**Kick-off: jacking mobile robot for parcel depots**

A national postal operator is tendering for robots that drive under four-legged stands, jack them clear of the floor and carry them to the sorting stations. Its staff now push these stands by hand. We plan for 2,000 robots a year.

**The load**
- Payload 600 kg. The load's centre is up to 1.2 m above the floor and 100 mm off the stand's middle.
- The stands have a flat underside 285 mm above the floor and 900 mm clear between the legs both ways.
- The lifting stroke is 60 mm. The feet must clear the floor by at least 25 mm, within 5 s.
- The stand must keep its heading while the robot changes direction. A quarter turn may take 4 s.

**The robot**
- It must fit a charging bay 750 mm wide and 1,100 mm long. Own mass 130 kg.
- At least 1.0 m/s loaded and 1.5 m/s empty.
- Eight hours of work on one charge, from the operator's 48 V chargers.
- It finds its way by code marks on the floor, and identifies a stand by the mark under its middle.

**The site**
- Dry, indoor industrial concrete. Joints have steps of up to 3 mm, and a few thresholds are 10 mm high.
- People walk in the same aisles. The tender asks for conformity with ISO 3691-4, and for a hand stop within reach at both ends.
- One person must be able to push a stranded, loaded robot out of the way.
- The operator's own fitters do the repairs. One fitter with hand tools must be able to open the robot.

**Our side**

We build industrial trucks. Assembly is by hand on a short line. We have no furnace for large pieces, so any that need heat treatment must arrive treated.

---

## What the load does to the robot

I size for a 150 kg robot, so 750 kg laden. That is above the mass target, to be safe.

- **Lifting:** 600 kg plus about 40 kg of moving parts is 6.3 kN. Over 60 mm that is 0.38 kJ.
- **Starting at 0.5 m/s²:** 750 × 0.5 + 110 N rolling (1.5%) = 485 N.
- **Braking at 0.8 m/s²:** the load tilts what carries it. At the turning bearing, 600 × 9.81 × 0.1 + 600 × 0.8 × 0.99 ≈ 1,060 N m.

## Choices that set the layout

| Question | Chosen | Alternative | Why it loses |
|---|---|---|---|
| Steering | two driven wheels at mid-length, four casters | two steered drive wheels | four motors instead of two, for a robot that only needs to spin on the spot |
| Grip | drive wheel and front caster share a rocker | drive wheels pressed down by springs | the same 1.6 kN of grip load exceeds the empty robot's 1.5 kN weight and would lift its casters |
| Lift | crank, two cross shafts, four links | four trapezoidal screws | at about 30% efficiency a lift takes 1.3 kJ, and each end needs a stop that bears the drive |
| Turning | four-point slewing ring | plain thrust ring | 1,060 N m / 5.9 kN puts the load 180 mm off axis, outside the 118 mm race radius, so the ring would lift |

## Grip that grows with the load

The rocker pivots 200 mm ahead of the axle; its caster touches the floor 106 mm ahead of the pivot. The rear casters touch 338 mm behind the middle. The drive wheels thus carry 338/538 × 106/306 = 22% of a central load.

The pivots are also the forward tipping line. Braking shifts the load's line by 0.8/9.81 × 1.115 m = 91 mm. With 100 mm of offset that makes 191 mm, inside the 200.

Each rocker swings 2.4° each way, or 8.4 mm at the wheel, between polyurethane buffers. If a ridge puts the whole robot on its drive wheels, the upper buffer bears 3.7 kN × 200/115 = 6.4 kN.

Each wheel has a 400 W servo and a 16:1 reducer. Starting takes 485 × 0.09 / 2 = 22 N m a wheel, against 57 peak; steady rolling takes 5, against 19 rated. 3,000/16 rpm on a 180 mm wheel gives 1.77 m/s.

## A lift that rests on its own geometry

A crank of 30 mm throw rocks the front shaft through a 70 mm lever. Two tie rods turn the rear shaft in step. Four bell cranks push 95 mm links under the lift frame. Because the links are pinned at both ends, they also hold the frame down when braking tilts the load. Two 30 mm posts guide the frame.

The crank's dead centres end the stroke. It can turn right round, so no stop is needed, and the raised load hangs on neither belt nor brake.

- **Torque:** 6.3 kN × 30 mm = 189 N m at mid-stroke. The drive could give 270 steadily and the reducer bears 300, but the current limit stands at 230, to spare the reducer's bearing.
- **Time:** 177° at 60°/s is 3 s, through a 3:1 belt and a 100:1 reducer.
- **Reducer bearing:** the rod runs 57 mm outside the mounting face, so 6.3 kN gives 359 N m of tilt, against 450. At the current limit it is 230 / 0.03 × 0.057 = 437.

## Turning within 257 mm of height

The frame's top is at 195 mm. Ring, spacer, plate and pad add 30, 14, 12 and 6 mm, which makes 257. The 50:1 gearbox hangs beside the linkage, and its 20-tooth pinion drives the ring's 120 teeth at up to 60°/s. A 0.9 m square load, 100 mm off the axis, has about 87 kg m², so reaching that speed in 1 s takes 91 N m of the 180 rated.

The upper camera stands on the frame, which doesn't turn, and looks through a 110 mm hole in the plate. No slip ring is needed. A second camera reads the floor.

## Stopping for people

A safety scanner looks out of a slot in the nose. From 1.2 m/s on the brakes alone the robot needs 0.25 × 1.2 + 1.2²/(2 × 0.77) = 1.24 m; the field is 1.5 m. Stop buttons sit at opposite corners, and a contact bumper spans each end. All are wired to a safety controller, with no firmware between. The tail swings out unseen when the robot spins, so a second scanner must watch the rear. Its place among charging socket, screen and battery, its slot in the fascia and its field during a spin have to be worked out. The model still lacks it, and the larger battery, stronger rear casters and stronger rib corner named below; all must be settled before its release.

## Materials and processes at 2,000 a year

| Pieces | Material | Process | What it asks of the shape |
|---|---|---|---|
| Chassis, lift frame, spacer | aluminium A356 | gravity die cast, heat treated at the foundry, machined | 2° draft; the chassis's lift seats cut in one set-up |
| Rockers, reducer stand | ductile iron | sand cast, milled | parting through the middle plane |
| Hub; tyre | cast iron; TPU | sand cast, turned; moulded on | grooves and pockets in the rim |
| Cross shafts, pins | 42CrMo4 | turned from bar | hexagon left as drawn |
| Levers, links, crank, buffer bars | S355 | laser cut, then bored, broached or tapped | flat plate in few thicknesses |
| Lift plate | 6061-T6 | laser cut, then countersunk | flat 12 mm plate, every hole right through |
| Bearing blocks | 6061-T6 | sliced from an extrusion, bored | one section for all eight |
| Guide posts; pinion | C45; 16MnCr5 | turned, hardened, ground; hobbed | ground seats |
| Covers; fascias; arches | PP; PC-ABS; ABS | injection moulded | 3 to 3.5 mm walls, draft |
| Bumpers | EPDM | compression moulded | lips that strip off the core |
| Trays; brackets | DX51D; S235 | laser cut, most of them bent | simple angles and channels |

Servos, reducers, slewing ring, casters, battery, drivers, cameras, scanner and safety units are bought.

## Cables that must survive the lift

Cables run in a tray on each side and across a bracket before the battery. Those to the lift frame hang in loops of 80 mm radius. The wheel motors' cables rise into the trays through grommets, outboard of the tie rods.

## Building and opening it

Rear casters and guides go into the chassis first, then lift drive, shafts and rockers. The lift frame, built up with its ring and turn drive, is pinned to the links. Wheels, electrics, battery and bumpers follow, then covers, spacer, plate and pad.

For service, the lift is lowered, eight plugs are prised out and the plate is unscrewed. Each cover then comes off after four screws, and is unplugged as it is lifted.

## Check against the brief

| Target | Verdict |
|---|---|
| 600 kg, centre 1.2 m high and 100 mm off | tipping: met, 191 of 200 mm; **missed** on steps by the rear casters and one rib corner of the chassis, as below; its strength elsewhere to be tested |
| 60 mm stroke, 25 mm clear, 5 s | stroke and time met, about 3 s; clearance to be tested: 257 + 60 − 285 = 32 mm nominal, but sag, play and an off-centre load take some of the 7 mm to spare at the feet; an 8 mm steel plate would leave only 3 |
| Under 285 mm, between legs | met: 257 mm high; spinning sweeps a 1,020 mm circle, the legs' inner corners stand 1,270 apart |
| Heading kept, quarter turn in 4 s | to be tested: the plate takes about 2.5 s, but with the load 100 mm aft the tyres have little grip to spare for swivelling the casters |
| 750 × 1,100 mm | met: 675 × 964 over the bumpers |
| 130 kg | **missed**: estimated 138 kg. The lift plate is 12 mm aluminium and weighs 12 kg, of which 36 holes have saved 1.8; in steel, as stiff at 8 mm, it would weigh 12 × 7.85/(1.5 × 2.7) = 23. Will the operator accept the 8 kg still over, plus what scanner, battery, casters and rib add? |
| 1.0 and 1.5 m/s | met: 1.2 and 1.77 |
| Eight hours at 48 V | **missed** on a busy shift: 1,152 Wh less 10% allows 130 W on average, and the 24 V units alone can draw 89; rolling loaded adds 110 × 1.2 = 132, so it could fill less than a third of the time. A larger battery must be sized on a real shift; it adds weight, and the units packed round it must make room. Charging is open too: the socket stays dead until the charger puts 24 V on its pilot contacts and answers the handshake. Do the operator's chargers do that? If not, they or the socket's circuit must change |
| Floor and stand codes | not shown yet: there is one camera for each, with its lens 70 mm over the floor or 58 mm under the stand; reading range and field of view must be matched to the operator's marks, then tested at full speed |
| 3 mm joints | to be tested on the move, **missed from rest**: it climbs only about 2 mm loaded. The control backs it off 150 mm for a run-up to √(2 × 0.5 × 0.15) = 0.39 m/s, where about 0.6 × √(3/10) = 0.33 should do, but may do so only once a scanner watches the rear |
| 10 mm thresholds | **missed with any load**: needs a 0.6 m/s run-up and a load centre under 0.7 m; the route map bars all loaded robots there until the operator agrees to ramps and these are tested for tipping |
| ISO 3691-4, stops at both ends | stops fitted; conformity **missed**, as the scanner covers only the front, and to be tested once the rear is watched too |
| Pushed by one person | to be tested: about 110 N while a button lifts the wheel brakes; a flat battery needs the hand charger first |
| Opened by one fitter | to be tested: hand tools suffice, but the plate and its bonded pad still weigh about 15 kg, against 26 in steel |
| 2,000 a year | processes suit it; hand assembly time to be tested |

Weak spots:
- The casters need hard, crowned treads to swivel under load, and these press hard on the concrete. The pressure under the most heavily loaded caster must be worked out, and the operator asked what the floors bear; wider treads may be needed.
- With the load 100 mm aft, one rear caster alone on a step bears about 390 kg of its 400 at steady speed, and about 450 while the robot starts. The rear pair must be rated above that, with a margin for shocks, and may need more height.
- On a 10 mm step, one rib corner of the chassis is estimated to be at its fatigue limit. It must be strengthened until tests show a margin, at some weight.
- In a jam at mid-stroke, anything over about 240 N m at the crank tilts the reducer's bearing beyond its 450 N m. That is less than the 270 the drive could give steadily, so its current limit stands at 230. Nearer the dead centres even this can overload the bearing, so the limit must fall there with the crank's angle. That curve has to be worked out before release; a jam there, and the gearing's true losses, are then to be tested.

design.py (build123d, millimetres) builds the pieces and their assembly, and ends with product, the parts list, where each made piece names the folder of its shop programs. Its other words: bodies: what moves as one, the first standing still; joins: how the copies of a body hold; joints: a tree, each at 0 in the pose drawn; stops: copies that meet at the end of a range; loops: pins that close a linkage; couples: gears, screws, belts and cables; rolls: how it runs on the floor; cables: drawn only; order: each copy with the way it comes from, and how far; show: about six seconds of the product at work; along: threaded on before the wire is fixed; carries: the load of its use; yearly: how many are made in a year; spec: the ratings, loads, sizes and flows of such a product; turn: leaves its place by turning; drives: what moves each axis; tools: tool points with their payload. Part 1 of 4:

FILE: design.py
"""Jacking warehouse robot, 600 kg class. +y is forward (the lamp end), -x its left side."""
import functools
import math

from build123d import *


SIDES = (-1, 1)  # left, right
ON_BASE = (Align.CENTER, Align.CENTER, Align.MIN)
PITCH = {3: 0.5, 4: 0.7, 5: 0.8, 6: 1, 8: 1.25, 10: 1.5, 12: 1.75, 16: 2}  # ISO 261 coarse
CLEAR = {3: 3.4, 4: 4.5, 5: 5.5, 6: 6.6, 8: 9, 10: 11}  # ISO 273 medium
LEAD_IN, EDGE_BREAK = 0.5, 0.3  # chamfers: where a piece goes in, and on cut edges that a hand meets
RUNNING, PRESS = 0.04, 0.04  # play of a journal, interference of a press fit
CAST_DRAFT, CAST_BLEND = 2, 2.5


def polar(radius, angle, centre=(0, 0)):
    return centre[0] + radius * math.cos(math.radians(angle)), centre[1] + radius * math.sin(math.radians(angle))


def bolt_circle(diameter, count, start=0, centre=(0, 0)):
    return [polar(diameter / 2, start + k * 360 / count, centre) for k in range(count)]


def corners(dx, dy, centre=(0, 0)):
    return [(centre[0] + i * dx / 2, centre[1] + j * dy / 2) for i in SIDES for j in SIDES]


def heading(a, b):
    return math.degrees(math.atan2(b[1] - a[1], b[0] - a[0]))


def lean(height, angle):
    return height * math.tan(math.radians(angle))


# Outlines from above: half width, half length, radius of the ends, radius of the corners
BODY_PLAN = (330, 468, 700, 95)
NOSE_PLAN = (316, 459, 691, 81)  # the chassis behind the bumpers
BASIN_PLAN = (317, 451, 687, 117)  # the inside of its rim
DECK_PLAN = (293, 370, 668, 78)
PLATE_PLAN = (305, 382, 680, 90)

# Covers and fascias
WALL, SEAM, BLEND = 3.5, 0.4, 8
CORNER_R, SHUT_OFF = WALL / 2, 3  # inside corners between walls; the least lean where a mould's halves shut on each other
SKIRT_Z, SILL_Z, BROW_Z = 71, 100, 196
SKIN_ROWS = ((SKIRT_Z, 0), (201, 6.5), (218, 23), (220, 90))  # height, inset: foot, shoulder, deck edge, deck
PANEL_ROWS = ((SKIRT_Z, -1), (200.5, 3), (216.5, 18.5), (217, 34))  # the raised middle of a fascia
DECK_Z, DECK_FLAT, DECK_DRAFT, DECK_BLEND = 232.5, 270, 12, 200
DECK_RUN = 20  # at the ends the slope rises so much further, and runs under the deck
FASCIA_Y, REAR_CHEEK_Y, CHEEK_R = 335, 385, 10
FASCIA_TOP_Y, FASCIA_TOP_X = 280, 245  # where a fascia ends under the plate
JOINT_LINE = ((SEAM + lean(DECK_Z - SKIRT_Z, 1), SKIRT_Z), (SEAM, DECK_Z + 1))  # y and z of the edge where the covers meet
HATCH_X, HATCH_FRONT, HATCH_REAR = 166, 220, 166  # opening for the lift frame
POST_X, POST_YS, POST_LENGTH, WELL_D = 205, (80, 250, -80, -235), 160, 17
LEDGE_XS, LEDGE_Y, NOTCH_HALF, NOTCH_END = (-180, 180), 288, 1.6, 2  # screws of a fascia, and its slots for them
SILL_RIB_XS = (-170, -110, 110, 170)
FOOT_X, FOOT_Y, FOOT_Z, TAB_T, SHELF_Z = 240, 405, 105, 3, 98  # screws at a fascia's foot
BOSS_D, PILOT_D = 6.4, 2.3  # for 2.9 mm tapping screws
REAR_PANEL_W, FRONT_PANEL_W = 180, 100
PORT_W, PORT_H, PORT_Z, PORT_Y = 143, 72, 149, 398  # charging recess, at its floor
BAY_X, BAY_W, BAY_H, BAY_Z, BAY_DEPTH = 193, 190, 86, 147, 3  # shallow panel on each side of it
BAY_SILL_Z, BAY_SILL_ANGLE = 116, 20  # its lower edge is a bevel
STOP_X, STOP_Y, STOP_Z, STOP_W, STOP_H = 256, 396, 153, 52, 68  # the cap stands out of its pocket, for a palm (ISO 13850)
FRONT_STOP_AT, FRONT_STOP_W = (247, 402, 169), 48  # the second stop, at the opposite corner and above the scanner's slot
STOP_HOLE, STOP_TRAVEL = 22.3, 4  # IEC 60947-5-1 panel hole
SCREEN_X, SCREEN_Y, SCREEN_Z, SCREEN_W, SCREEN_H, SCREEN_ANGLE = 158, 436, 155, 96, 58, 13
SLOT_Y, SLOT_Z, SLOT_H = 414, 126, 31  # the scanner's slot
SLOT_W, SLOT_END_Y, SLOT_END_DEPTH = 528, 380, 8  # its ends follow the nose as far as the lamps
LAMP_X, LAMP_Z, LAMP_W, LAMP_H, LAMP_LEAN = 292, 160, 16, 106, 7  # its top leans in with the shoulder
LAMP_BOARD_Y, LAMP_BOSS_X, LAMP_BOSS_PITCH, LAMP_BOARD = 379, 275, 56, (28, 76)
BUTTON_XS, BUTTON_YS, BUTTON_Z, BUTTON_HOLE = (88, 140), (454, 444), 166, 16.2
EYE_Y, EYE_Z, EYE_W, EYE_H = 462, 173, 78, 36  # the obstacle sensor's window
EYE_BOSS_X, EYE_BOSS_Y = 58, 446
JUNCTION, JUNCTION_AT, JUNCTION_PITCH = (64, 28, 14), (-203, 404, 176), 76  # gathers the front fascia's leads in one plug
ARCH_R, ARCH_BORE, ARCH_WALL, ARCH_BLENDS, ARCH_CORNER_R = 121, 104, 3, (12, 3), 1.5
ARCH_BACK, ARCH_RIM_BACK, ARCH_RIM, ARCH_FACE = 286, 315, 328, 334
ARCH_SCREW_X, ARCH_SCREW_Y, ARCH_HOLE, ARCH_EAR_R = 296, 114, 4.8, 1
BUMPER_Y, BUMPER_Z, BUMPER_H, BUMPER_T = 345, 23, 32, 23
BUMPER_WALL, BUMPER_CREASE, BUMPER_END_R = 2.6, 13, 7.5
REBATE_Y, REBATE_Z = BUMPER_Y - 1.5, BUMPER_Z + BUMPER_H + 1  # a bumper's back lies in a rebate of the chassis
RAIL_T, RAIL_STEM, RAIL_STEM_H, RAIL_HEAD_H, RAIL_TAP = 4.2, 2.4, 14, 22, 14  # the T rail that a bumper hooks behind
RAIL_SCREWS = ((0, 25), (1, 71), (1, 81), (1, 99), (1, 109), (2, 155))  # which arc of the nose, and the angle on it
STRIP_H, STRIP_T, STRIP_HOLE, STRIP_Z = 14, 4, 5, BUMPER_Z + BUMPER_H / 2  # tape switch
STRIP_SLEEVE = 16  # moulded round its lead, through the rail and the rim
CUSHION_T = 8  # soft foam between it and the rail, which gives 4.8 after the switch has closed

# Chassis
BOTTOM_Z, RIM_Z = 25, 70
FLOOR_Z, RIB_Z, PAD_Z, RIM_T, RIB_T = 33, 47, 50, BODY_PLAN[0] - BASIN_PLAN[0], 9
KEEL_Z, KEEL_T, KEEL_XS, KEEL_YS = 65, 12, (48, 86), (-174, 62, 162)  # the deep ribs that carry the lift
GIRDER_X, GIRDER_T = 74, 14  # two more beside them, where the wheel bays cut the rim
BEAM_T, BEAM_Y = 24, 226  # broad low ribs under the wheel motors and the bearing blocks
KEEL_RUN, KEEL_END_Y = 60, -86  # the hoods' keels slope down into them
YOKE_Y, YOKE_END, YOKE_Z = 105, (324, 132), 60  # a cross girder joins the rim's ends before the wheel bays, behind the rockers' pivots
HOOK_YS, HOOK_Z, HOOK_D, HOOK_SINK_D = (182, 260), 48, 20, 21.2
HOOK_X = BODY_PLAN[0] - lean(HOOK_Z - BOTTOM_Z, CAST_DRAFT)
SKIRT_LUG_X, SKIRT_LUG_YS, SKIRT_LUG_Z = 80, (150, 295), 80  # lugs behind the covers' skirts
HOOD_R, HOOD_TOP_D, HOOD_Z = 65, 140, 109  # over the rear casters
VIEW_D, CAMERA_Z = 80, 94  # the floor camera's opening and seat
NOTCH_X, NOTCH_W = 221, 126  # room for a rocker's eye
# For machining it lies first on its hoods and two pillars, then on six faced pads, which take the fixture's screws and pins
CHASSIS_STOCK, DATUM_X, DATUM_Y, DATUM_Z, DATUM_D, PILLAR_D = 1.5, 192, 402, BOTTOM_Z - 1, 28, 12
FIXTURE_HOLES, TOOLING_HOLES = corners(2 * DATUM_X, 2 * DATUM_Y), [(s * DATUM_X, 0) for s in SIDES]
DATUM_PADS, PILLARS = FIXTURE_HOLES + TOOLING_HOLES, [(s * (DATUM_X + 23), DATUM_Y) for s in SIDES]
HOLD_DOWN_HOLES = [(s * x, y) for s in SIDES for x, y in ((155, 398), (220, -402))]  # for the screws while the pads are faced

# Wheels
WHEEL_D, WHEEL_W, WHEEL_FACE, HUB_D = 180, 44, 332, 165
AXLE_Z = WHEEL_D / 2
WHEEL_PCD, GROOVE_D, GROOVE_W, GROOVE_DEPTH = 66, 95, 3.2, 2
JACK_THREAD = 6  # two tapped holes between the screws, to press the wheel off its pilot
HUB_SEAT, HUB_WEB, HUB_RIM, HUB_BOSS_D, HUB_PILOT_D, HUB_PILOT = 18, 11, 8, 86, 40, 5
TREAD_GROOVE_ZS, TREAD_GROOVE_W, TREAD_KEYS, TREAD_KEY_D, TREAD_KEY = (6, 33), 5, 12, 10, 2.5  # grooves and pockets that key the tread to the rim
SINK_D, SINK = 14.5, 9  # counterbore for ISO 4762 M8

# Rockers and casters
ROCKER_X, PIVOT_Y, ROCKER_SWING, ROCKER_PIN_L = 250, 200, 2.4, 80  # the swing, 8.4 each way at the tyre, spans steps and ridges of 10
EYE_R, EYE_T, WEB_T, PIVOT_R, PIVOT_T = 58, 24, 14, 20, 36
SHOE_L, SHOE_W, SHOE_T, SPOT_D, SPOT_DEPTH = 66, 76, 12, 18, 1.6
WEB_BELLY, WEB_BACK, WEB_CREST = -16, 36, 48
# The wheel's arm swings between two buffers, which meet milled seats. With the whole loaded robot on its drive wheels
# the upper one bears 6.4 kN and gives 2; the tyre has then risen 11.9 of the 14 under its arch.
BUFFER_ARM, BUFFER_D, BUFFER_H, SEAT_W, SEAT_T = -115, 30, 10, 26, 8
BAR_L, BAR_W, BAR_T, BAR_PITCH, BAR_POST, BAR_POST_AF = 66, 30, 12.7, 48, 90, 13  # carries the upper buffer
BAR_Z, BUFFER_GAP = PAD_Z + BAR_POST, lean(BUFFER_D / 2 - 2.5 - BUFFER_ARM, ROCKER_SWING)
GEAR_PILOT_D, GEAR_PCD, GEAR_FLANGE_T, GEAR_BACK = 90, 104, 7, 25
CASTER_H, CASTER_D, CASTER_TRAIL, CASTER_PLATE_D, CASTER_PCD, CASTER_ROOM = 99, 75, 18, 78, 60, 66
FRONT_CASTER_Y, REAR_CASTER_X, REAR_CASTER_Y = 324, 215, -320
CASTERS = [(s * ROCKER_X, FRONT_CASTER_Y) for s in SIDES] + [(s * REAR_CASTER_X, REAR_CASTER_Y) for s in SIDES]

# 400 W servo, 60 mm frame
MOTOR_W, MOTOR_L, MOTOR_FLANGE_T, MOTOR_PCD, MOTOR_PILOT_D = 60, 130, 8, 70, 50
MOTOR_SHAFT_D, MOTOR_SHAFT_L, KEY_W, KEY_TOP = 14, 30, 5, 9  # DIN 6885 key

# Bearing blocks of the rockers and cross shafts
SHAFT_Z, JOURNAL_D, BUSH_OD, BUSH_L, BUSH_FLANGE, END_PLAY = 85, 20, 23, 20, 1.5, 0.2  # ISO 3547 bush
BLOCK_W, BLOCK_L, BLOCK_R, BLOCK_FOOT, BLOCK_PITCH = 70, 36, 18, 14, 54
BLOCK_SLOT = (8.2, 10)  # sits on a dowel, which takes the thrust along the robot

# Lift linkage
# The crank can turn right round, and its two dead centres end the stroke, so no stop has to bear the drive.
# It parks at the upper one, where the load has no lever on it and hangs on neither belt nor brake.
STROKE, ARM, LINK_L, ROD_L, THROW = 60, 70, 95, 95.5, 30
ARM_T, LINK_T, ARM_HUB_R, ARM_EYE_R, LEVER_EYE_R = 19.05, 12.7, 28, 16, 20
HEX_AF, HEX_HOLE, HEX_HALF, JOURNAL_L = 28.575, 28.65, 154.8, 24  # bright drawn bar, h11 (0 to 0.13 under), in a broached hole
LINK_EYE_R, LINK_WAIST, LINK_PLAY = 18, 20, 0.6  # a link's side play takes up the float of the bearing blocks
LINK_BORE, LINK_BUSH_L, LINK_FLANGE_D, LINK_FLANGE = 22, 16, 28, 3  # ISO 2795 bush
PIN_D, PIN_THREAD, ROD_PIN_D, ROD_PIN_THREAD = 16, 12, 20, 16
PIN_L, PIN_AF, PIN_HEAD = LINK_BUSH_L + 2 * LINK_PLAY, 23.812, 8  # for a 24 spanner
PIN_THREAD_L, ROD_PIN_THREAD_L = 19, 17  # a rod pin ends 2 short of the reducer's flange
DOG_D, DOG_L, DIMPLE_D, DIMPLE = 5.5, 4, 5.6, 3  # ISO 4028 M8: its point stands in the shaft, and places the lever along it
ROD_EYE_R, ROD_WAIST, ROD_BORE = 26, 26, 35  # ISO 12240 GE20
ARM_X, LUG_Y, LUG_T, LUG_W, LUG_DROP = 135, 137, 20, 32, 15
SWING = math.degrees(math.asin(STROKE / 2 / ARM))
ARM_ANGLE = 135 + SWING  # of the line midway between a bell crank's arms, lowered
SHAFT_YS = [s * LUG_Y + polar(ARM, SWING)[0] for s in (1, -1)]  # front, rear
LOW_PINS = [polar(ARM, ARM_ANGLE + 45, (y, SHAFT_Z)) for y in SHAFT_YS]
TIE_PINS = [polar(ARM, ARM_ANGLE - 45, (y, SHAFT_Z)) for y in SHAFT_YS]
TOP_PIN_Z = SHAFT_Z - STROKE / 2 + LINK_L
LINK_GAP = LINK_PLAY + LINK_FLANGE
LINK_X, TIE_X = ARM_X - LINK_GAP - LINK_T / 2, ARM_X + ARM_T + LINK_GAP + LINK_T / 2
LUG_X = LINK_X - LINK_T / 2 - LINK_GAP
BLOCK_REACH = END_PLAY + BUSH_FLANGE + BLOCK_L / 2
BLOCKS = [(s * (HEX_HALF + BLOCK_REACH), y, -s) for y in SHAFT_YS for s in SIDES]  # x, y, the way its bush faces
BLOCKS += [(s * ROCKER_X + k * (PIVOT_T / 2 + BLOCK_REACH), PIVOT_Y, -k) for s in SIDES for k in SIDES]

# Lift drive
CRANK_AT, CRANK_R, CRANK_PCD, CRANK_PILOT_D = (295, 138), 42, 63, 20
STAND_X, STAND_T, STAND_R, STAND_BASE = -23, 18, 76, (96, 144, 12)
STAND_HOLES = corners(72, 120)
STAND_DOWELS, DOWEL_D = [(-36, -35), (-36, 35)], 8
REDUCER_PILOT_D, REDUCER_PCD, REDUCER_FLANGE_T, REDUCER_NOSE, REDUCER_BACK = 110, 135, 8, 29, 76
REDUCER_X = STAND_X + STAND_T / 2
CRANK_X = REDUCER_X - REDUCER_NOSE - ARM_T
ROD_X = CRANK_X - PIN_L / 2
REACH = math.dist(CRANK_AT, TIE_PINS[0])
CRANK_ANGLE = heading(CRANK_AT, TIE_PINS[0]) - math.degrees(math.acos((THROW**2 + REACH**2 - ROD_L**2) / (2 * THROW * REACH)))
CRANK_PIN = polar(THROW, CRANK_ANGLE, CRANK_AT)
CRANK_TURN = round(heading(polar(ARM, ARM_ANGLE - 45 - 2 * SWING, (SHAFT_YS[0], SHAFT_Z)), CRANK_AT) - CRANK_ANGLE)  # from lowered to the upper dead centre
DIMPLE_XS = (-ARM_X - ARM_T / 2, CRANK_X + ARM_T / 2, ARM_X + ARM_T / 2)
BELT_X, BELT_W, BELT_T, BELT_SPAN, BELT_ANGLE = 79, 15, 2, 81.2, 25  # HTD 375-5M
SMALL_TEETH, LARGE_TEETH, BELT_PITCH, BELT_CORD = 20, 60, 5, 0.57
LIFT_MOTOR_X, LIFT_MOTOR_AT = 98, polar(BELT_SPAN, BELT_ANGLE, CRANK_AT)
WHEEL_RATIO, LIFT_RATIO, TURN_RATIO = 16, 100, 50

# Lift frame and its guides
FRAME_Z, FRAME_T, FRAME_W, FRAME_R, FRAME_HOLE, NOSE_W, NOSE_Y = 181, 14, 320, 40, 88, 76, 213
FRAME_TOP = FRAME_Z + FRAME_T
FRAME_RELIEF, FRAME_RIB_H = 2, 18
GUIDES = [(-62, 118), (62, -130)]
GUIDE_D, GUIDE_PLAY, GUIDE_L, GUIDE_SEAT, GUIDE_TAP = 30, 0.06, 160, 22, 22
GUIDE_BOSS_D, GUIDE_BOSS = 46, 15  # under the frame, round a post's seat
GUIDE_TOP = FRAME_Z - GUIDE_BOSS + GUIDE_SEAT
SLEEVE_H, SLEEVE_D, SLEEVE_BORE, SLEEVE_FOOT_D, SLEEVE_FOOT, SLEEVE_PCD = 94, 44, 31, 72, 10, 58
SPIGOT_D, SPIGOT_L, GUIDE_FIT = 40, 8, 0.02  # centres a sleeve in the chassis
GUIDE_BUSH_D, GUIDE_BUSH_L = 34, 40  # ISO 3547, two in each sleeve
TIES, TIE_PITCH, TIE_HOLE = [(0, -62), (62, 14)], 14, 4.5  # where the camera's and the home sensor's leads are tied

# Turntable
MODULE, RING_TEETH, PINION_TEETH, BACKLASH = 2.5, 120, 20, 0.08
PINION_Y, PINION_W = MODULE * (RING_TEETH + PINION_TEETH) / 2, 24
RING_H, RING_STEP, RACE_D, RING_BORE, INNER_PCD, OUTER_PCD = 26, 4, 236, 176, 200, 266
PILOT_H, PILOT_PLAY = 3, 0.12  # the frame's pilot centres the inner ring, the spacer's stands in the toothed ring
RING_Z, PILOT_TOP = FRAME_TOP + RING_STEP, FRAME_TOP + PILOT_H
RING_DOWEL, DOWEL_SLOT = (OUTER_PCD / 2, 0), (10, 8.1)  # clocks the spacer to the zero mark; its slot is radial, so the pilot alone centres
SPACER_D, SPACER_T, SPACER_BORE = 286, 14, 112
GEARBOX_W, GEARBOX_DROP, GEARBOX_PCD, GEARBOX_PILOT_D = 62, 40, 52, 40
HOME_AT = polar(OUTER_PCD / 2, 60)
GUARD_W, GUARD_H, GUARD_REACH, GUARD_Y, GUARD_PITCH, GUARD_SCREW_Z = 82, 52, 61, 211, 16, 8  # shuts the nip between pinion and ring

# Plate
PLATE_Z, PLATE_T, PAD_T = RING_Z + RING_H + SPACER_T, 12, 6
CAMERA_HOLE, PLATE_PCD, PLUG_D, PLUG_T, PLUG_GRIP = 110, 200, 26, 5, 0.8
LABEL_Y, LABEL_W, LABEL_L = -292, 120, 80
RELIEF_D, RELIEF_PITCH, RELIEF_RADII = 44, 64, (215, 385)  # lightening holes under the pad, clear of the hub, the rim and the middle strip

# Electrics and their brackets
SHEET_T, THICK_SHEET_T, MOTOR_SHEET_T, TRAY_T, BOARD_T = 2.66, 4.76, 6.35, 1.52, 1.6
BATTERY, BATTERY_Y, CLAMP_X, CLAMP_Y, CLAMP_W, CLAMP_PITCH = (270, 160, POST_LENGTH), -260, 150, -235, 100, 80
BATTERY_HOLES = bolt_circle(CLAMP_PITCH, 2, 0, (0, CLAMP_Y - BATTERY_Y))
DRIVER, DRIVER_PITCH, EAR_T = (32, 90, 88), 104, 3
DRIVERS = [(x, -175) for x in (-275, -235, 235, 275)]  # turn, left wheel, right wheel, lift
COMPUTER, COMPUTER_AT, COMPUTER_PITCH = (90, 96, 34), (-141, 316), 110
CONVERTER, CONVERTER_AT, CONVERTER_PITCH = (56, 84, 26), (-104, -400), 98
IO_BOX, IO_BOX_AT, IO_BOX_PITCH = (40, 90, 24), (-112, 410), 104
SAFETY, SAFETY_AT, SAFETY_PITCH = (45, 90, 90), (185, -177), 104
CONTACTOR_D, CONTACTOR_H, CONTACTOR_PITCH, STUD_PITCH, STUD_H = 40, 58, 54, 20, 12
CONTACTORS = [(104, -368), (116, -412)]  # drives, charging
SPEAKER_AT, SPEAKER_PITCH, SPEAKER_HOLE = (140, 305), 56, 10
BOARD, BOARD_HOLES, BOARD_POST, BOARD_R = (120, 90), corners(104, 66), 14, 3
BOARD_Z = HOOD_Z + BOARD_POST
CAMERA_PLATE_W, CAMERA_PLATE_HOLES, CAMERA_PITCH, CAMERA_CABLE_HOLE = 96, corners(76, 76), 80, 24
TRAY_X, TRAY_W, TRAY_H, TRAY_L, TRAY_POST, TRAY_POST_X, TRAY_POST_YS = 213, 64, 16, 360, 115, 223, (-75, 250)
TRAY_Z = PAD_Z + TRAY_POST
GROMMET_X, GROMMET_Y, GROMMET_HOLE, GROMMET_BORE, GROMMET_D, GROMMET_LIP = 233, 56, 25, 20, 30, 2  # leads a wheel motor's cables up into the tray
SCANNER_Y, SCANNER_Z, SCANNER_LEAD_Z, SCANNER_PITCH, SCANNER_GAP = 409, PAD_Z + SHEET_T, 94, 36, 3
SCANNER_W, SCANNER_BASE_H, SCANNER_HEAD_D, SCANNER_HEAD_H = 80, 50, 70, 36  # the smallest class of safety scanner, IEC 61496 type 3
SCANNER_SEAT, SCANNER_BAR, SCANNER_BAR_PITCH = (56, 72), (120, 20), 104  # its bracket is a flat T, whose bar is screwed down on both sides of it
SCANNER_BAR_Y = (SCANNER_SEAT[1] - SCANNER_BAR[1]) / 2
SCANNER_HOLES, SCANNER_BAR_HOLES = bolt_circle(SCANNER_PITCH, 2), bolt_circle(SCANNER_BAR_PITCH, 2, 0, (0, SCANNER_BAR_Y))
SOCKET_Y, SOCKET_W, SOCKET_H, SOCKET_PITCH, SOCKET_BACK = -385, 84, 34, 100, 20
LIMIT_X, LIMIT_Y, LIMIT_Z, LIMIT_SPAN, LIMIT_SLOT, SENSOR_GAP = 111, 248, 126, 52, 6, 1.5
TRIGGER_AT, TRIGGER_H = polar(48, -45), 8  # a screw's head on a bell crank trips the limit sensors
# Angle brackets: thickness, foot, width, height, the screws' distance from the heel, their pitch, their thread
MOTOR_BRACKET = (MOTOR_SHEET_T, 52, 72, 158, 40, 40, 8)
LIMIT_BRACKET = (SHEET_T, 34, 40, 90, 23, 22, 5)
SOCKET_BRACKET = (THICK_SHEET_T, 40, 116, 124, 27, 64, 5)
HARNESS_BRACKET, HARNESS_PANEL = (SHEET_T, 34, 56, 140, 23, 36, 5), (290, 106)
MOTOR_BRACKET_PLACE = Location((LIFT_MOTOR_X, LIFT_MOTOR_AT[0], PAD_Z), 180)
LIMIT_BRACKET_PLACE = Location((LIMIT_X - SHEET_T, LIMIT_Y, PAD_Z))
SCANNER_BRACKET_PLACE = Location((0, SCANNER_Y, PAD_Z))
SOCKET_BRACKET_PLACE = Location((0, SOCKET_Y, PAD_Z), 90)
HARNESS_BRACKET_PLACE = Location((0, BATTERY_Y + BATTERY[1] / 2 + 1, RIM_Z), 90)
LIMIT_YS = [SHAFT_YS[0] + s * LIMIT_SPAN / 2 for s in SIDES]


def foot_holes(bracket, place=Location()):
    return [tuple((place * Pos(bracket[4], s * bracket[5] / 2)).position)[:2] for s in SIDES]


# Tapped bosses of the chassis
BLOCK_HOLES = [(x, y + s * BLOCK_PITCH / 2) for x, y, _ in BLOCKS for s in SIDES]
STAND_BOLTS = [(STAND_X + x, CRANK_AT[0] + y) for x, y in STAND_HOLES]
DOWELS = [(STAND_X + x, CRANK_AT[0] + y) for x, y in STAND_DOWELS] + [(x, y) for x, y, _ in BLOCKS]
SLEEVE_HOLES = [p for at in GUIDES for p in bolt_circle(SLEEVE_PCD, 4, 45, at)]
BUFFERS = [(s * ROCKER_X, PIVOT_Y + BUFFER_ARM) for s in SIDES]
BAR_POSTS = [p for at in BUFFERS for p in bolt_circle(BAR_PITCH, 2, 0, at)]
COVER_POSTS = [(s * POST_X, y) for y in POST_YS for s in SIDES]
CLAMP_POSTS = [(s * CLAMP_X, CLAMP_Y) for s in SIDES]
TRAY_POSTS = [(s * TRAY_POST_X, y) for s in SIDES for y in TRAY_POST_YS]
BRACKET_HOLES = foot_holes(LIMIT_BRACKET, LIMIT_BRACKET_PLACE) + [(x, SCANNER_Y + y) for x, y in SCANNER_BAR_HOLES]
SOCKET_HOLES, HARNESS_HOLES = foot_holes(SOCKET_BRACKET, SOCKET_BRACKET_PLACE), foot_holes(HARNESS_BRACKET, HARNESS_BRACKET_PLACE)
UNIT_HOLES = [(x, y + s * DRIVER_PITCH / 2) for x, y in DRIVERS for s in SIDES]
UNIT_HOLES += [(COMPUTER_AT[0], COMPUTER_AT[1] + s * COMPUTER_PITCH / 2) for s in SIDES]
UNIT_HOLES += [(CONVERTER_AT[0] + s * CONVERTER_PITCH / 2, CONVERTER_AT[1]) for s in SIDES]
UNIT_HOLES += [(IO_BOX_AT[0] + s * IO_BOX_PITCH / 2, IO_BOX_AT[1]) for s in SIDES]
UNIT_HOLES += [p for at in CONTACTORS for p in bolt_circle(CONTACTOR_PITCH, 2, 0, at)]
UNIT_HOLES += corners(SPEAKER_PITCH, SPEAKER_PITCH, SPEAKER_AT)
SAFETY_HOLES = bolt_circle(SAFETY_PITCH, 2, 90, SAFETY_AT)
ARCH_HOLES = corners(2 * ARCH_SCREW_X, 2 * ARCH_SCREW_Y)
BOARD_POSTS = [(cx + x, cy + y) for cx, cy in CASTERS[2:] for x, y in BOARD_HOLES]
BATTERY_FEET = corners(220, 120, (0, BATTERY_Y))
SPEAKER_HOLES = [SPEAKER_AT] + bolt_circle(36, 8, 0, SPEAKER_AT)
MOUNTS = [  # places, height, boss diameter, thread, its depth
    (STAND_BOLTS, PAD_Z, 22, 10, 15),
    (BLOCK_HOLES + foot_holes(MOTOR_BRACKET, MOTOR_BRACKET_PLACE), PAD_Z, 20, 8, 16),
    (BAR_POSTS, PAD_Z, 20, 8, 18),
    (BUFFERS, PAD_Z, BUFFER_D, 6, 12),
    (SLEEVE_HOLES, RIM_Z, 16, 6, 12),
    (COVER_POSTS + CLAMP_POSTS + TRAY_POSTS + BRACKET_HOLES + SOCKET_HOLES, PAD_Z, 14, 5, 12),
    (HARNESS_HOLES, RIM_Z, 14, 5, 12),
    (UNIT_HOLES, PAD_Z, 12, 4, 11),
    (ARCH_HOLES + SAFETY_HOLES, RIM_Z, 14, 4, 11),
    (CAMERA_PLATE_HOLES, CAMERA_Z, 12, 4, 11),
    (DOWELS, PAD_Z, 18, None, None),
    (BATTERY_FEET, PAD_Z, 12, None, None),
]
TAPPED_MOUNTS = [mount for mount in MOUNTS if mount[3]]
DOWEL_HOLE, DOWEL_DEPTH, BOARD_POST_DEPTH = DOWEL_D - 0.03, 12, 8
DOWEL_DRILL, DOWEL_DRILL_DEPTH = DOWEL_D - 0.2, DOWEL_DEPTH + 3


# ---------------------------------------------------------------- shared features

def turned(*steps):
    """A round body along z from steps of (diameter, from, to)."""
    with BuildPart() as body:
        for diameter, start, end in steps:
            with Locations((0, 0, start)):
                Cylinder(diameter / 2, end - start, align=ON_BASE)
    return body.part


def block(x0, x1, y0, y1, z0, z1):
    return Solid.make_box(x1 - x0, y1 - y0, z1 - z0, Plane((x0, y0, z0)))


def drill_depth(thread, depth):
    return depth + 2 * PITCH[thread]


@functools.cache
def tapped(thread, depth):
    """A blind tapped hole, down from z = 0."""
    core, deep = (thread - PITCH[thread]) / 2, drill_depth(thread, depth)
    with BuildPart() as hole:
        with BuildSketch(Plane.XZ):
            Polygon((0, 0), (0, -deep - lean(core, 31)), (core, -deep), (core, -depth), (thread / 2, -depth), (thread / 2, 0), align=None)
        revolve(axis=Axis.Z)
    return hole.part


def reamed():
    """A blind hole for a dowel, down from z = 0."""
    seat, core, deep = DOWEL_HOLE / 2, DOWEL_DRILL / 2, DOWEL_DEPTH + 1.5
    with BuildPart() as hole:
        with BuildSketch(Plane.XZ):
            Polygon((0, 0), (0, -DOWEL_DRILL_DEPTH - lean(core, 31)), (core, -DOWEL_DRILL_DEPTH), (core, -deep), (seat, -deep), (seat, 0), align=None)
        revolve(axis=Axis.Z)
    return hole.part


def bore(places, diameter, start, end):
    """Cuts plain holes along z in the part being built."""
    with Locations(*[(x, y, start) for x, y in places]):
        Cylinder(diameter / 2, end - start, align=ON_BASE, mode=Mode.SUBTRACT)


def rims(part, diameter, *heights):
    """The round edges of that diameter at those heights."""
    return [e for e in part.edges().filter_by(GeomType.CIRCLE) if abs(2 * e.radius - diameter) < 0.01 and any(abs(e.arc_center.Z - z) < 0.01 for z in heights)]


def drafted(plane, width, height, radius, length, draft):
    """A rounded bar that stands on the plane and narrows by the draft (widens, if that is negative)."""
    with BuildPart() as bar:
        for rise in (0, length):
            less = lean(rise, draft)
            with BuildSketch(plane.offset(rise)):
                RectangleRounded(width - 2 * less, height - 2 * less, radius - less)
        loft(ruled=True)
    return bar.part


def rib(a, b, thick, foot, top, run=0):
    """A cast rib from a to b, flared where it meets the floor. Its top slopes down to b over that run."""
    plane = Plane(((a[0] + b[0]) / 2, (a[1] + b[1]) / 2, foot), (b[0] - a[0], b[1] - a[1], 0), (0, 0, top - foot))
    height = abs(top - foot)
    with BuildPart() as body:
        for rise, more, short in ((0, CAST_BLEND, 0), (CAST_BLEND, 0, 0), (height, -lean(height - CAST_BLEND, CAST_DRAFT), run)):
            with BuildSketch(plane.offset(rise)), Locations((-short / 2, 0)):
                RectangleRounded(math.dist(a, b) + 2 * more - short, thick + 2 * more, 3 + more)
        loft(ruled=True)
    return body.part


def boss(diameter, height, stock):
    """A cast boss with that diameter at its seat, flared likewise."""
    foot = diameter / 2 + lean(height - CAST_BLEND, CAST_DRAFT)
    with BuildPart() as body:
        with BuildSketch(Plane.XZ):
            Polygon((0, 0), (foot + CAST_BLEND, 0), (foot, CAST_BLEND), (diameter / 2 - lean(stock, CAST_DRAFT), height + stock), (0, height + stock), align=None)
        revolve(axis=Axis.Z)
    return body.part


def plan(outline, inset=0):
    half_w, half_l, bow, corner = (size - inset for size in outline)
    with BuildSketch() as sketch:
        Rectangle(2 * half_w, 2 * half_l + 10)
        for end in SIDES:
            with Locations((0, end * (half_l - bow))):
                Circle(bow, mode=Mode.INTERSECT)
        fillet([v for v in sketch.vertices() if abs(v.X) > half_w - 1], corner)
    return sketch.sketch


def tiers(outline, rows):
    """A body lofted through the outline at rows of (height, inset)."""
    with BuildPart() as body:
        loft([plan(outline, inset).moved(Pos(0, 0, z)) for z, inset in rows], ruled=True)
    return body.part


def gear_outline(teeth):
    """Involute teeth of 20 degrees, one of them on +x."""
    pitch = MODULE * teeth / 2
    base, tip, root = pitch * math.cos(math.radians(20)), pitch + MODULE, pitch - 1.25 * MODULE
    involute = lambda r: math.tan(math.acos(base / r)) - math.acos(base / r)
    half = lambda r: math.degrees((math.pi * MODULE / 2 - BACKLASH) / (2 * pitch) + involute(pitch) - involute(max(r, base)))
    low = max(base, root)
    with BuildSketch() as sketch:
        with BuildLine():
            for k in range(teeth):
                mid = k * 360 / teeth
                for s in SIDES:
                    ThreePointArc(*[polar(r, mid + s * half(r)) for r in (low, (low + tip) / 2, tip)])
                    if root < low:
                        Line(polar(root, mid + s * half(low)), polar(low, mid + s * half(low)))
                ThreePointArc(*[polar(tip, mid + s * half(tip)) for s in (-1, 0, 1)])
                ThreePointArc(polar(root, mid + half(low)), polar(root, mid + 180 / teeth), polar(root, mid + 360 / teeth - half(low)))
        make_face()
    return sketch.sketch


def facing(x, y, z, way):
    """A place whose z points that way."""
    across = (0, 1, 0) if abs(way[0]) == 1 else (1, 0, 0)
    return Plane((x, y, z), across, way).location


def sideways(x, at, angle=0, way=1):
    """A place on an axis across the robot, at (y, z)."""
    return facing(x, *at, (way, 0, 0)) * Rot(0, 0, angle)


def upright(places, z, way=1):
    return [facing(x, y, z, (0, 0, way)) for x, y in places]


def copies(piece, places):
    return [place * piece for place in places]


# ---------------------------------------------------------------- chassis

def hood_room(stock=0):
    """The hollow under a hood, with stock on the caster's seat."""
    height = CASTER_H - stock - BOTTOM_Z
    return Solid.make_cone(HOOD_R, HOOD_R - lean(height, CAST_DRAFT), height, Plane.XY.offset(BOTTOM_Z))


def nose():
    """What the bumpers wrap; it widens upward, for draft."""
    return tiers(NOSE_PLAN, [(z, -on_rim(0, z)[0]) for z in (-20, 100)])


def bumper_rebates():
    """All that lies before the nose, below the rim's upper band, at both ends."""
    with BuildPart() as rebates:
        add(block(-420, 420, -560, 560, BOTTOM_Z, REBATE_Z))
        add([nose(), drafted(Plane.XY.offset(BOTTOM_Z), 900, 2 * REBATE_Y, 5, 50, -CAST_DRAFT)], mode=Mode.SUBTRACT)
    return rebates.part


def chassis_casting(stock=0):
    """A ribbed tray with hoods over the rear casters; stock stands on every seat."""
    slope = lean(RIM_Z - BOTTOM_Z, CAST_DRAFT)
    spine, (inner, outer), (bulkhead, middle, fore) = BLOCKS[1][0], KEEL_XS, KEEL_YS
    with BuildPart() as casting:
        add(tiers(BODY_PLAN, ((BOTTOM_Z, 0), (RIM_Z, slope))))
        add(tiers(BASIN_PLAN, ((FLOOR_Z, 3), (FLOOR_Z + 3, 0), (RIM_Z, -slope))), mode=Mode.SUBTRACT)
        ribs = [((s * spine, -270), (s * spine, 438)) for s in SIDES] + [((s * inner, -458), (s * inner, 458)) for s in SIDES]
        ribs += [((-322, y), (322, y)) for y in (-212, BEAM_Y)] + [((-spine, y), (spine, y)) for y in (-62, 385)]
        ribs += [((s * POST_X, -212), (s * POST_X, 133)) for s in SIDES]
        beams = [((s * spine, -284), (s * spine, BEAM_Y)) for s in SIDES] + [((-290, BEAM_Y), (290, BEAM_Y))]
        # Keels from the hoods, between the wheel motors and along both sides of the reducer's stand
        add([rib((s * spine, -272), (s * spine, KEEL_END_Y), KEEL_T, FLOOR_Z, KEEL_Z, KEEL_RUN) for s in SIDES])
        keels = [((-spine, bulkhead), (spine, bulkhead)), ((-spine - 12, middle), (spine + 12, middle))]
        keels += [((-inner, bulkhead), (-inner, fore + 3)), ((inner, bulkhead), (inner, 322)), ((-outer, middle), (-outer, 375)), ((-outer, fore), (inner, fore))]
        girders = [((-GIRDER_X, bulkhead), (-GIRDER_X, GUIDES[0][1])), ((GIRDER_X, bulkhead), (GIRDER_X, BEAM_Y))]
        yoke = [((-spine - 3, YOKE_Y), (spine + 3, YOKE_Y))] + [((s * (spine - 3), YOKE_Y), (s * YOKE_END[0], YOKE_END[1])) for s in SIDES]
        # Fences that hold the battery against the rearmost keel
        fences = [((s * (BATTERY[0] / 2 + 5), BATTERY_Y + 40), (s * (BATTERY[0] / 2 + 5), BATTERY_Y + 75)) for s in SIDES]
        fences += [((x - 14, y), (x + 14, y)) for x, y in corners(164, BATTERY[1] + 10, (0, BATTERY_Y)) if y < BATTERY_Y]
        lugs = [((x - math.copysign(13, x), y), (x, y)) for lug_y in SKIRT_LUG_YS for x, y in corners(2 * (BODY_PLAN[0] - 4), 2 * lug_y)]
        lugs += [((x, y - math.copysign(13, y)), (x, y)) for x, y in corners(2 * SKIRT_LUG_X, 2 * (BODY_PLAN[1] - 9))]
        for lines, thick, top in ((ribs, RIB_T, RIB_Z), (beams, BEAM_T, RIB_Z + 1), (keels, KEEL_T, KEEL_Z), (girders, GIRDER_T, KEEL_Z),
                                  (yoke, GIRDER_T, YOKE_Z), (fences, RIB_T, PAD_Z + 10), (lugs, RIB_T, SKIRT_LUG_Z)):
            add([rib(a, b, thick, FLOOR_Z, top) for a, b in lines])
        # Bosses and hoods
        hoods, collars = (CASTERS[2:], HOOD_Z, HOOD_TOP_D), (GUIDES, RIM_Z, SLEEVE_PCD - 2)
        add([copy for places, top, diameter, *_ in MOUNTS + [hoods, collars] for copy in copies(boss(diameter, top - FLOOR_Z, stock), upright(places, FLOOR_Z))])
        with Locations(*CASTERS[2:]):
            add(hood_room(stock), mode=Mode.SUBTRACT)
        add(bumper_rebates(), mode=Mode.SUBTRACT)
        # Pillars as high as the raw hoods, and the datum pads
        with Locations(*upright(PILLARS, FLOOR_Z)):
            add(boss(PILLAR_D, HOOD_Z - FLOOR_Z, CHASSIS_STOCK))
        with Locations(*upright(DATUM_PADS, BOTTOM_Z, -1)):
            proud = BOTTOM_Z - DATUM_Z + stock
            Cone(DATUM_D / 2, DATUM_D / 2 - proud, proud, align=ON_BASE)
        # Openings for the floor camera, the guide posts and the front casters
        for places, radius in (([(0, 0)], VIEW_D / 2), (GUIDES, SPIGOT_D / 2 - 3), (CASTERS[:2], CASTER_ROOM)):
            with Locations(*upright(places, BOTTOM_Z)):
                Cone(radius, radius + lean(50, CAST_DRAFT), 50, align=ON_BASE, mode=Mode.SUBTRACT)
        # Wheel bays
        add([drafted(Plane((s * (NOTCH_X + 75), 0, BOTTOM_Z)), 150, NOTCH_W, 10, 50, -CAST_DRAFT) for s in SIDES], mode=Mode.SUBTRACT)
        for radius, x in ((ARCH_BORE + ARCH_WALL + 3, ARCH_BACK - 4), (ARCH_R + 1.5, ARCH_RIM_BACK - 4)):
            with Locations(*[Plane((s * x, 0, AXLE_Z), (0, 1, 0), (s, 0, lean(1, CAST_DRAFT))) for s in SIDES]):
                Cylinder(radius, 70, align=ON_BASE, mode=Mode.SUBTRACT)
    return casting.part


def hook_hole():
    """A countersunk hole through the rim, inward from z = 0."""
    hole, mouth, deep = HOOK_D / 2, HOOK_SINK_D / 2, RIM_T + 4
    with BuildPart() as hook:
        with BuildSketch(Plane.XZ):
            Polygon((0, 1), (0, -deep), (hole, -deep), (hole, hole - mouth), (mouth + 1, 1), align=None)
        revolve(axis=Axis.Z)
    return hook.part


def make_chassis():
    with BuildPart() as chassis:
        add(chassis_casting())
        threads = TAPPED_MOUNTS + [(BOARD_POSTS, HOOD_Z, None, 3, BOARD_POST_DEPTH)]
        add([hole for places, top, _, size, depth in threads for hole in copies(tapped(size, depth), upright(places, top))], mode=Mode.SUBTRACT)
        with Locations(*upright(DOWELS, PAD_Z)):
            add(reamed(), mode=Mode.SUBTRACT)
        bore(FIXTURE_HOLES + HOLD_DOWN_HOLES, CLEAR[6], DATUM_Z, FLOOR_Z)
        bore(TOOLING_HOLES, DOWEL_D, DATUM_Z, FLOOR_Z)
        bore(GUIDES, SPIGOT_D, BOTTOM_Z, RIM_Z)
        chamfer(rims(chassis, SPIGOT_D, RIM_Z), LEAD_IN)
        bore([p for at in CASTERS[2:] for p in bolt_circle(CASTER_PCD, 4, 45, at)], CLEAR[8], CASTER_H, HOOD_Z)
        bore(SPEAKER_HOLES, SPEAKER_HOLE, BOTTOM_Z, FLOOR_Z)
        chamfer([e for size in (SPEAKER_HOLE, SPIGOT_D, DOWEL_D, CLEAR[6]) for e in rims(chassis, size, BOTTOM_Z, DATUM_Z)], EDGE_BREAK)
        with Locations(*[sideways(s * HOOK_X, (end * y, HOOK_Z), way=s) for s in SIDES for end in SIDES for y in HOOK_YS]):
            add(hook_hole(), mode=Mode.SUBTRACT)
        with Locations(*RAIL_SCREW_PLACES):
            Cylinder(2, RAIL_T + RAIL_TAP, align=(Align.CENTER, Align.CENTER, Align.MAX), mode=Mode.SUBTRACT)
        with Locations(*[facing(0, end * (NOSE_PLAN[1] + RAIL_FACE), STRIP_Z, (0, -end, 0)) for end in SIDES]):  # for the tape switches' leads
            Cylinder(STRIP_HOLE / 2, 20, align=ON_BASE, mode=Mode.SUBTRACT)
    return chassis.part


def nose_arcs():
    """The chassis's foot round the front end: centre, radius, first and last angle of each arc."""
    half_w, half_l, bow, corner = NOSE_PLAN
    turn = math.degrees(math.asin((half_w - corner) / (bow - corner)))
    centre = polar(bow - corner, 90 - turn, (0, half_l - bow))
    start = math.degrees(math.asin((BUMPER_Y - centre[1]) / corner))
    return [(centre, corner, start, 90 - turn), ((0, half_l - bow), bow, 90 - turn, 90 + turn), ((-centre[0], centre[1]), corner, 90 + turn, 180 - start)]


def round_the_nose(section):
    """Carries a section, drawn outward from the chassis's foot, round the front end."""
    with BuildPart() as strip:
        for at, radius, first, last in nose_arcs():
            plane = Plane((*polar(radius, first, at), 0), (*polar(1, first), 0), (*polar(1, first - 90), 0))
            revolve(plane * section.face(), Axis((*at, 0), (0, 0, 1)), last - first)
    return strip.part


def on_rail(arc, angle):
    """A place on the front rail's face, its z outward."""
    at, radius, _, _ = nose_arcs()[arc]
    return Plane((*polar(radius + RAIL_FACE, angle, at), STRIP_Z), (0, 0, 1), (*polar(1, angle), 0)).location


def on_rim(out, z):
    return out + lean(z - BOTTOM_Z, CAST_DRAFT), z


RAIL_NECK, RAIL_FACE = (on_rim(out, STRIP_Z)[0] for out in (RAIL_STEM, RAIL_T))
RAIL_HOLES, RAIL_FLUSH = [on_rail(*screw) for screw in RAIL_SCREWS], 0.2  # the heads lie so far under the face
RAIL_SINK = 1.12 * 4 + RAIL_FLUSH


def rail_outline():
    """Its sole has the slope of the chassis's rim."""
    low, high = ([on_rim(0, STRIP_Z + s * RAIL_STEM_H / 2), (RAIL_NECK, STRIP_Z + s * RAIL_STEM_H / 2),
                  (RAIL_NECK, STRIP_Z + s * RAIL_HEAD_H / 2), (RAIL_FACE, STRIP_Z + s * RAIL_HEAD_H / 2)] for s in SIDES)
    return low + high[::-1]


def make_bumper_rail():
    with BuildPart() as rail:
        with BuildSketch(mode=Mode.PRIVATE) as section:
            Polygon(*rail_outline(), align=None)
        add(round_the_nose(section.sketch))
        with Locations(*RAIL_HOLES):
            Hole(CLEAR[4] / 2, RAIL_T + 1)
            with Locations((0, 0, -RAIL_SINK)):  # ISO 10642
                Cone(0, RAIL_SINK + 1, RAIL_SINK + 1, align=ON_BASE, mode=Mode.SUBTRACT)
        with Locations(on_rail(1, 90)):
            Hole(STRIP_HOLE / 2, RAIL_T + 1)
    return rail.part


def bumper_section():
    """Two beads, the upper one larger."""
    crease, top = BUMPER_Z + BUMPER_CREASE, BUMPER_Z + BUMPER_H
    brow, chin = (BUMPER_T - 9, top - 0.5), (BUMPER_T - 7, BUMPER_Z + 0.5)
    with BuildSketch() as section:
        with BuildLine():
            Polyline(brow, on_rim(0, top), on_rim(0, BUMPER_Z), chin)
            ThreePointArc(chin, (BUMPER_T - 1, crease - 6), (BUMPER_T - 3, crease))
            ThreePointArc((BUMPER_T - 3, crease), (BUMPER_T, crease + 8), brow)
        make_face()
    return section.sketch


def bumper_hollow():
    """The room inside the beads, and its mouth between the two lips."""
    with BuildSketch() as hollow:
        add(bumper_section())
        offset(amount=-BUMPER_WALL)
        split(bisect_by=Plane.YZ.offset(RAIL_FACE))
        with Locations((RAIL_NECK, STRIP_Z)):
            Rectangle(RAIL_T - RAIL_STEM, RAIL_HEAD_H + 3, align=(Align.MIN, Align.CENTER))
            Rectangle(RAIL_T, RAIL_STEM_H, align=(Align.MAX, Align.CENTER))
    return hollow.sketch

def bumper_ends():
    """The beads turn in toward the chassis's sides, and close the hollow."""
    (at, radius, first, _), back = nose_arcs()[0], BUMPER_T - BUMPER_END_R
    with BuildPart() as ends:
        with BuildSketch(Plane((*polar(radius, first, at), 0), (*polar(1, first), 0), (*polar(1, first - 90), 0))):
            add(bumper_section())
            split(bisect_by=Plane.YZ.offset(back))
        revolve(axis=Axis((*polar(radius + back, first, at), 0), (0, 0, -1)), revolution_arc=90)
        mirror(about=Plane.YZ)
    return ends.part


def make_bumper():
    """60 Shore A. Its lips hook behind the rail's head; the ridge behind the crease presses the tape switch."""
    with BuildPart() as bumper:
        with BuildSketch(mode=Mode.PRIVATE) as section:
            add(bumper_section())
            add(bumper_hollow(), mode=Mode.SUBTRACT)
        add([round_the_nose(section.sketch), bumper_ends()])
    return bumper.part


def rail_strip(out, thick):
    with BuildSketch() as section:
        with Locations((RAIL_FACE + out + thick / 2, STRIP_Z)):
            Rectangle(thick, STRIP_H)
    return round_the_nose(section.sketch)


def make_switch_cushion():
    with BuildPart() as cushion:
        add(rail_strip(0, CUSHION_T))
        with Locations(on_rail(1, 90)):
            Cylinder(STRIP_HOLE / 2, 3 * CUSHION_T, mode=Mode.SUBTRACT)
    return cushion.part


def make_tape_switch():
    with BuildPart() as switch:
        add(rail_strip(CUSHION_T, STRIP_T))
        with Locations(on_rail(1, 90)):
            add(turned((STRIP_HOLE - 0.4, -STRIP_SLEEVE, CUSHION_T + 1)))
    return switch.part


# ---------------------------------------------------------------- covers, each drawn as if at the front

def sunk_rows(rows, depth):
    """The rows of a face that lies so deep under the skin; the first runs on below the skirt."""
    (z0, a), (z1, b), (z2, c), (z3, d) = rows
    mitre = lean(depth, 22.5)
    return (z0 - 10, a + depth - 10 * (b - a) / (z1 - z0)), (z1 - mitre, b + depth), (z2 - depth, c + mitre), (z3 - depth, d)


def deck_height(y):
    return DECK_Z - lean(max(y - DECK_FLAT, 0), 1)


def creases(body, rows):
    """The edges at the shoulder's foot and top."""
    return [e for e in body.edges() if any(abs((e @ 0).Z - z) + abs((e @ 1).Z - z) < 0.01 for z, _ in rows[1:3])]


@functools.cache
def skin(depth=0):
    """The front half of the body as one solid, or what lies so deep under its face."""
    rows = sunk_rows(SKIN_ROWS, depth)
    with BuildPart() as deck:
        add(tiers(DECK_PLAN, ((205, depth - lean(15, DECK_DRAFT)), (240, depth + lean(20, DECK_DRAFT)))))
        with BuildSketch(Plane.YZ) as side:
            Polygon((-400, 200), (400, 200), *[(y, deck_height(y) - depth) for y in (400, DECK_FLAT, -400)], align=None)
            fillet([v for v in side.vertices() if abs(v.X - DECK_FLAT) < 0.01], DECK_BLEND)
        extrude(amount=400, both=True, mode=Mode.INTERSECT)
        fillet(deck.edges(Select.NEW), CORNER_R + WALL - depth)
    with BuildPart() as body:
        loft([plan(BODY_PLAN, inset).moved(Pos(0, -run, z)) for (z, inset), run in zip(rows, (0, 0, 0, DECK_RUN))], ruled=True)
        fillet(creases(body, rows), BLEND - depth)
        add(deck.part)
        fillet(body.edges(Select.NEW), CORNER_R + depth)
        split(bisect_by=Plane.XZ.offset(50), keep=Keep.BOTTOM)
    return body.part


def fascia_end(gap=0):
    """All that lies beyond a fascia's seam, seen from above."""
    top_y, side_y, knee = FASCIA_TOP_Y - gap, FASCIA_Y - gap, FASCIA_TOP_X + FASCIA_Y - FASCIA_TOP_Y + gap / 2
    half = [(FASCIA_TOP_X + gap / 2, top_y), (knee, side_y), (420, side_y), (420, 560)]
    with BuildPart() as end:
        with BuildSketch():
            Polygon(*half, *[(-x, y) for x, y in half[::-1]], align=None)
        extrude(amount=320)
    return end.part


def fascia_zone(rear, gap=0):
    """The part of an end that is fascia. Its level edges fall by a degree, for draft."""
    level = lambda z, y: (y, z - gap - lean(y - REAR_CHEEK_Y, 1))
    cheek = (REAR_CHEEK_Y if rear else FASCIA_Y) - gap
    sill = [level(BROW_Z, 260), level(BROW_Z, cheek), level(SILL_Z, cheek)]
    with BuildPart() as zone:
        add(fascia_end(gap))
        with BuildSketch(Plane.YZ) as side:
            Polygon(*sill, level(SILL_Z, 570), (570, 330), (260, 330), align=None)
            fillet([v for v in side.vertices() if math.dist((v.X, v.Y), sill[-1]) < 0.01], CHEEK_R + gap)
        extrude(amount=430, both=True, mode=Mode.INTERSECT)
    return zone.part


def arch_opening():
    with BuildPart() as opening:
        with BuildSketch(Plane.YZ):
            with Locations((0, AXLE_Z)):
                Circle(ARCH_R + 1)
            y, z = polar(ARCH_R + 1, SHUT_OFF, (0, AXLE_Z))
            Polygon((-y - lean(z, SHUT_OFF), 0), (y + lean(z, SHUT_OFF), 0), (y, z), (-y, z), align=None)
        extrude(amount=420, both=True)
    return opening.part


def cover_screws(rear):
    return [(x, abs(y)) for x, y in COVER_POSTS if (y < 0) == rear]


def wells(rear, grow):
    """The sunk seats of a cover's screws."""
    foot = PAD_Z + POST_LENGTH + WALL - grow
    return [Solid.make_cone(WELL_D / 2 + grow, WELL_D / 2 + grow + lean(30, 3), 30, Plane((x, y, foot))) for x, y in cover_screws(rear)]


def sill_rib_top(x):
    angle = math.degrees(math.acos(x / BODY_PLAN[2]))
    return Plane((*polar(BODY_PLAN[2] - 6, angle, (0, BODY_PLAN[1] - BODY_PLAN[2])), SILL_Z + 4), (*polar(1, angle), 0), (0, 0, -1))


# What hangs inside the sill: its top face, length, width and depth. Ribs back the fascia's foot, shelves carry the tabs for its screws
SILL_FITTINGS = [(sill_rib_top(x), 9, 2.4, 20) for x in SILL_RIB_XS]
SILL_FITTINGS += [(Plane((s * FOOT_X, FOOT_Y + 8, SHELF_Z), (1, 0, 0), (0, 0, -1)), 16, 25, TAB_T) for s in SIDES]
FOOT_BOSSES = [(s * FOOT_X, FOOT_Y, FOOT_Z) for s in SIDES]


def foot_tab(x):
    """Stands on a shelf, with a slot that is open upward."""
    with BuildPart() as tab:
        add(drafted(Plane((x, FOOT_Y - TAB_T / 2, SHELF_Z)), 13, TAB_T + 0.1, 0.6, FOOT_Z + 4 - SHELF_Z, 0.6))
        add(drafted(Plane((x, FOOT_Y, FOOT_Z - 2)), 3.3, 12, 0.6, 10, -1), mode=Mode.SUBTRACT)
    return tab.part


def cover_form(rear, depth=0):
    """At the rear the fascia's raised middle runs on down through the sill."""
    with BuildPart() as form:
        add(skin(depth))
        if rear:
            add(raised_panel(REAR_PANEL_W, depth))
    return form.part


def hatch(rear):
    return drafted(Plane.XY.offset(SKIRT_Z + 129), 2 * HATCH_X + 1, 2 * (HATCH_REAR if rear else HATCH_FRONT) + 1, FRAME_R, 40, 1)


def cover(rear):
    under = DECK_Z - WALL
    with BuildPart() as fittings:
        for x in LEDGE_XS:  # ledges with a boss, under the fascia's edge
            add(drafted(Plane((x, FASCIA_TOP_Y + 6, under + 1), (1, 0, 0), (0, 0, -1)), 22, 18, 2, 3.5, 2))
            for s in SIDES:
                add(drafted(Plane((x + s * 8, FASCIA_TOP_Y - 3, under + 1), (1, 0, 0), (0, 0, -1)), 2.2, 32, 0.6, 9, 1))
            with Locations((x, LEDGE_Y, under - 11)):
                Cone(BOSS_D / 2, BOSS_D / 2 + lean(11, 1), 11, align=ON_BASE)
        for top, length, width, depth in SILL_FITTINGS:
            add(drafted(top, length, width, 0.6, depth, 1))
        for top, *_ in SILL_FITTINGS[-2:]:  # a tab on each shelf, a gusset under it
            add([foot_tab(top.origin.X), drafted(top, 2.4, 22, 0.6, 12, 1)])
        add(skin(WALL), mode=Mode.INTERSECT)
    with BuildPart() as room:
        add(cover_form(rear, WALL))
        add(wells(rear, WALL), mode=Mode.SUBTRACT)
    with BuildPart() as shell:
        add(cover_form(rear))
        add([room.part, *wells(rear, 0), fascia_zone(rear, SEAM), arch_opening()], mode=Mode.SUBTRACT)
        add(hatch(rear), mode=Mode.SUBTRACT)
        with BuildSketch(Plane.YZ):  # the joint over the wheels, and the foot
            Polygon(JOINT_LINE[0], (500, SKIRT_Z), (500, DECK_Z + 1), JOINT_LINE[1], align=None)
        extrude(amount=400, both=True, mode=Mode.INTERSECT)
        add(fittings.part)
        bore(cover_screws(rear), CLEAR[6], PAD_Z + POST_LENGTH, DECK_Z)
        bore([(x, LEDGE_Y) for x in LEDGE_XS], PILOT_D, under - 11, DECK_Z)
    return shell.part


def make_front_cover():
    return cover(rear=False)


def make_rear_cover():
    return cover(rear=True)


def outward(x, y, z):
    return Plane((x, y, z), (1, 0, 0), (0, 1, 0))


def pocket(x, y, z, width, height, radius, grow=0, draft=1.5):
    """A recess in a fascia with its floor at y; grown by the wall, it is that recess's back."""
    # Its walls run along the mould's pull, with draft
    return drafted(outward(x, y - grow, z), width + 2 * grow, height + 2 * grow, radius + grow, 480 - y, -draft)


def cup(x, y, z, width, height, radius, grow=0):
    """A deep pocket, whose floor is rounded into its walls."""
    with BuildPart() as recess:
        add(pocket(x, y, z, width, height, radius, grow))
        fillet(recess.faces().sort_by(Axis.Y)[0].edges(), CORNER_R + grow)
    return recess.part


def sink(form, recess, depth):
    """Cuts a deep recess in the form being built; behind the skin its walls are rounded into the fascia's."""
    add(recess, mode=Mode.SUBTRACT)
    if depth:
        fillet(form.edges(Select.NEW), CORNER_R)


def window(x, y, z, width, height, radius, length=20):
    return drafted(outward(x, y - length / 2, z), width, height, radius, length, 1.2)


def raised_panel(width, depth):
    rows = sunk_rows(PANEL_ROWS, depth)
    with BuildPart() as panel:
        add(tiers(BODY_PLAN, rows))
        if depth:
            fillet(creases(panel, rows), CORNER_R)
        with BuildSketch():
            half = width / 2 - depth
            Polygon((-half - 6, 430), (half + 6, 430), (half - 2, 475), (2 - half, 475), align=None)
        extrude(amount=300, mode=Mode.INTERSECT)
    return panel.part


SCREEN_PLANE = Plane((SCREEN_X, SCREEN_Y, SCREEN_Z), (*polar(1, -SCREEN_ANGLE), 0), (*polar(1, 90 - SCREEN_ANGLE), 0))


def wall_row(z, depth):
    """The row that lies so deep behind the leaning wall at that height."""
    (foot, _), (shoulder, inset) = SKIN_ROWS[:2]
    return z, depth + inset * (z - foot) / (shoulder - foot)


@functools.cache
def rear_form(depth=0):
    """The screen end with its recesses, as a solid."""
    with BuildPart() as bays:
        add([pocket(s * BAY_X, 370, BAY_Z, BAY_W, BAY_H, 4, depth) for s in SIDES])
        floor, sill = BAY_DEPTH + depth, BAY_SILL_Z - depth
        add(tiers(BODY_PLAN, (wall_row(sill - 25, floor - lean(25, BAY_SILL_ANGLE)), wall_row(sill, floor), wall_row(BROW_Z + 4, floor))), mode=Mode.SUBTRACT)
    with BuildPart() as bezel:
        add(pocket(SCREEN_X, SCREEN_Y - 20, SCREEN_Z, SCREEN_W + 5, SCREEN_H + 6, 3, depth))
        split(bisect_by=SCREEN_PLANE.offset(-depth))
    with BuildPart() as form:
        add(cover_form(True, depth))
        add(bays.part, mode=Mode.SUBTRACT)
        sink(form, cup(0, PORT_Y, PORT_Z, PORT_W, PORT_H, 3, depth), depth)
        sink(form, cup(STOP_X, STOP_Y, STOP_Z, STOP_W, STOP_H, 4, depth), depth)
        add(bezel.part, mode=Mode.SUBTRACT)
    return form.part


BUTTONS = [(s * x, y) for x, y in zip(BUTTON_XS, BUTTON_YS) for s in SIDES]
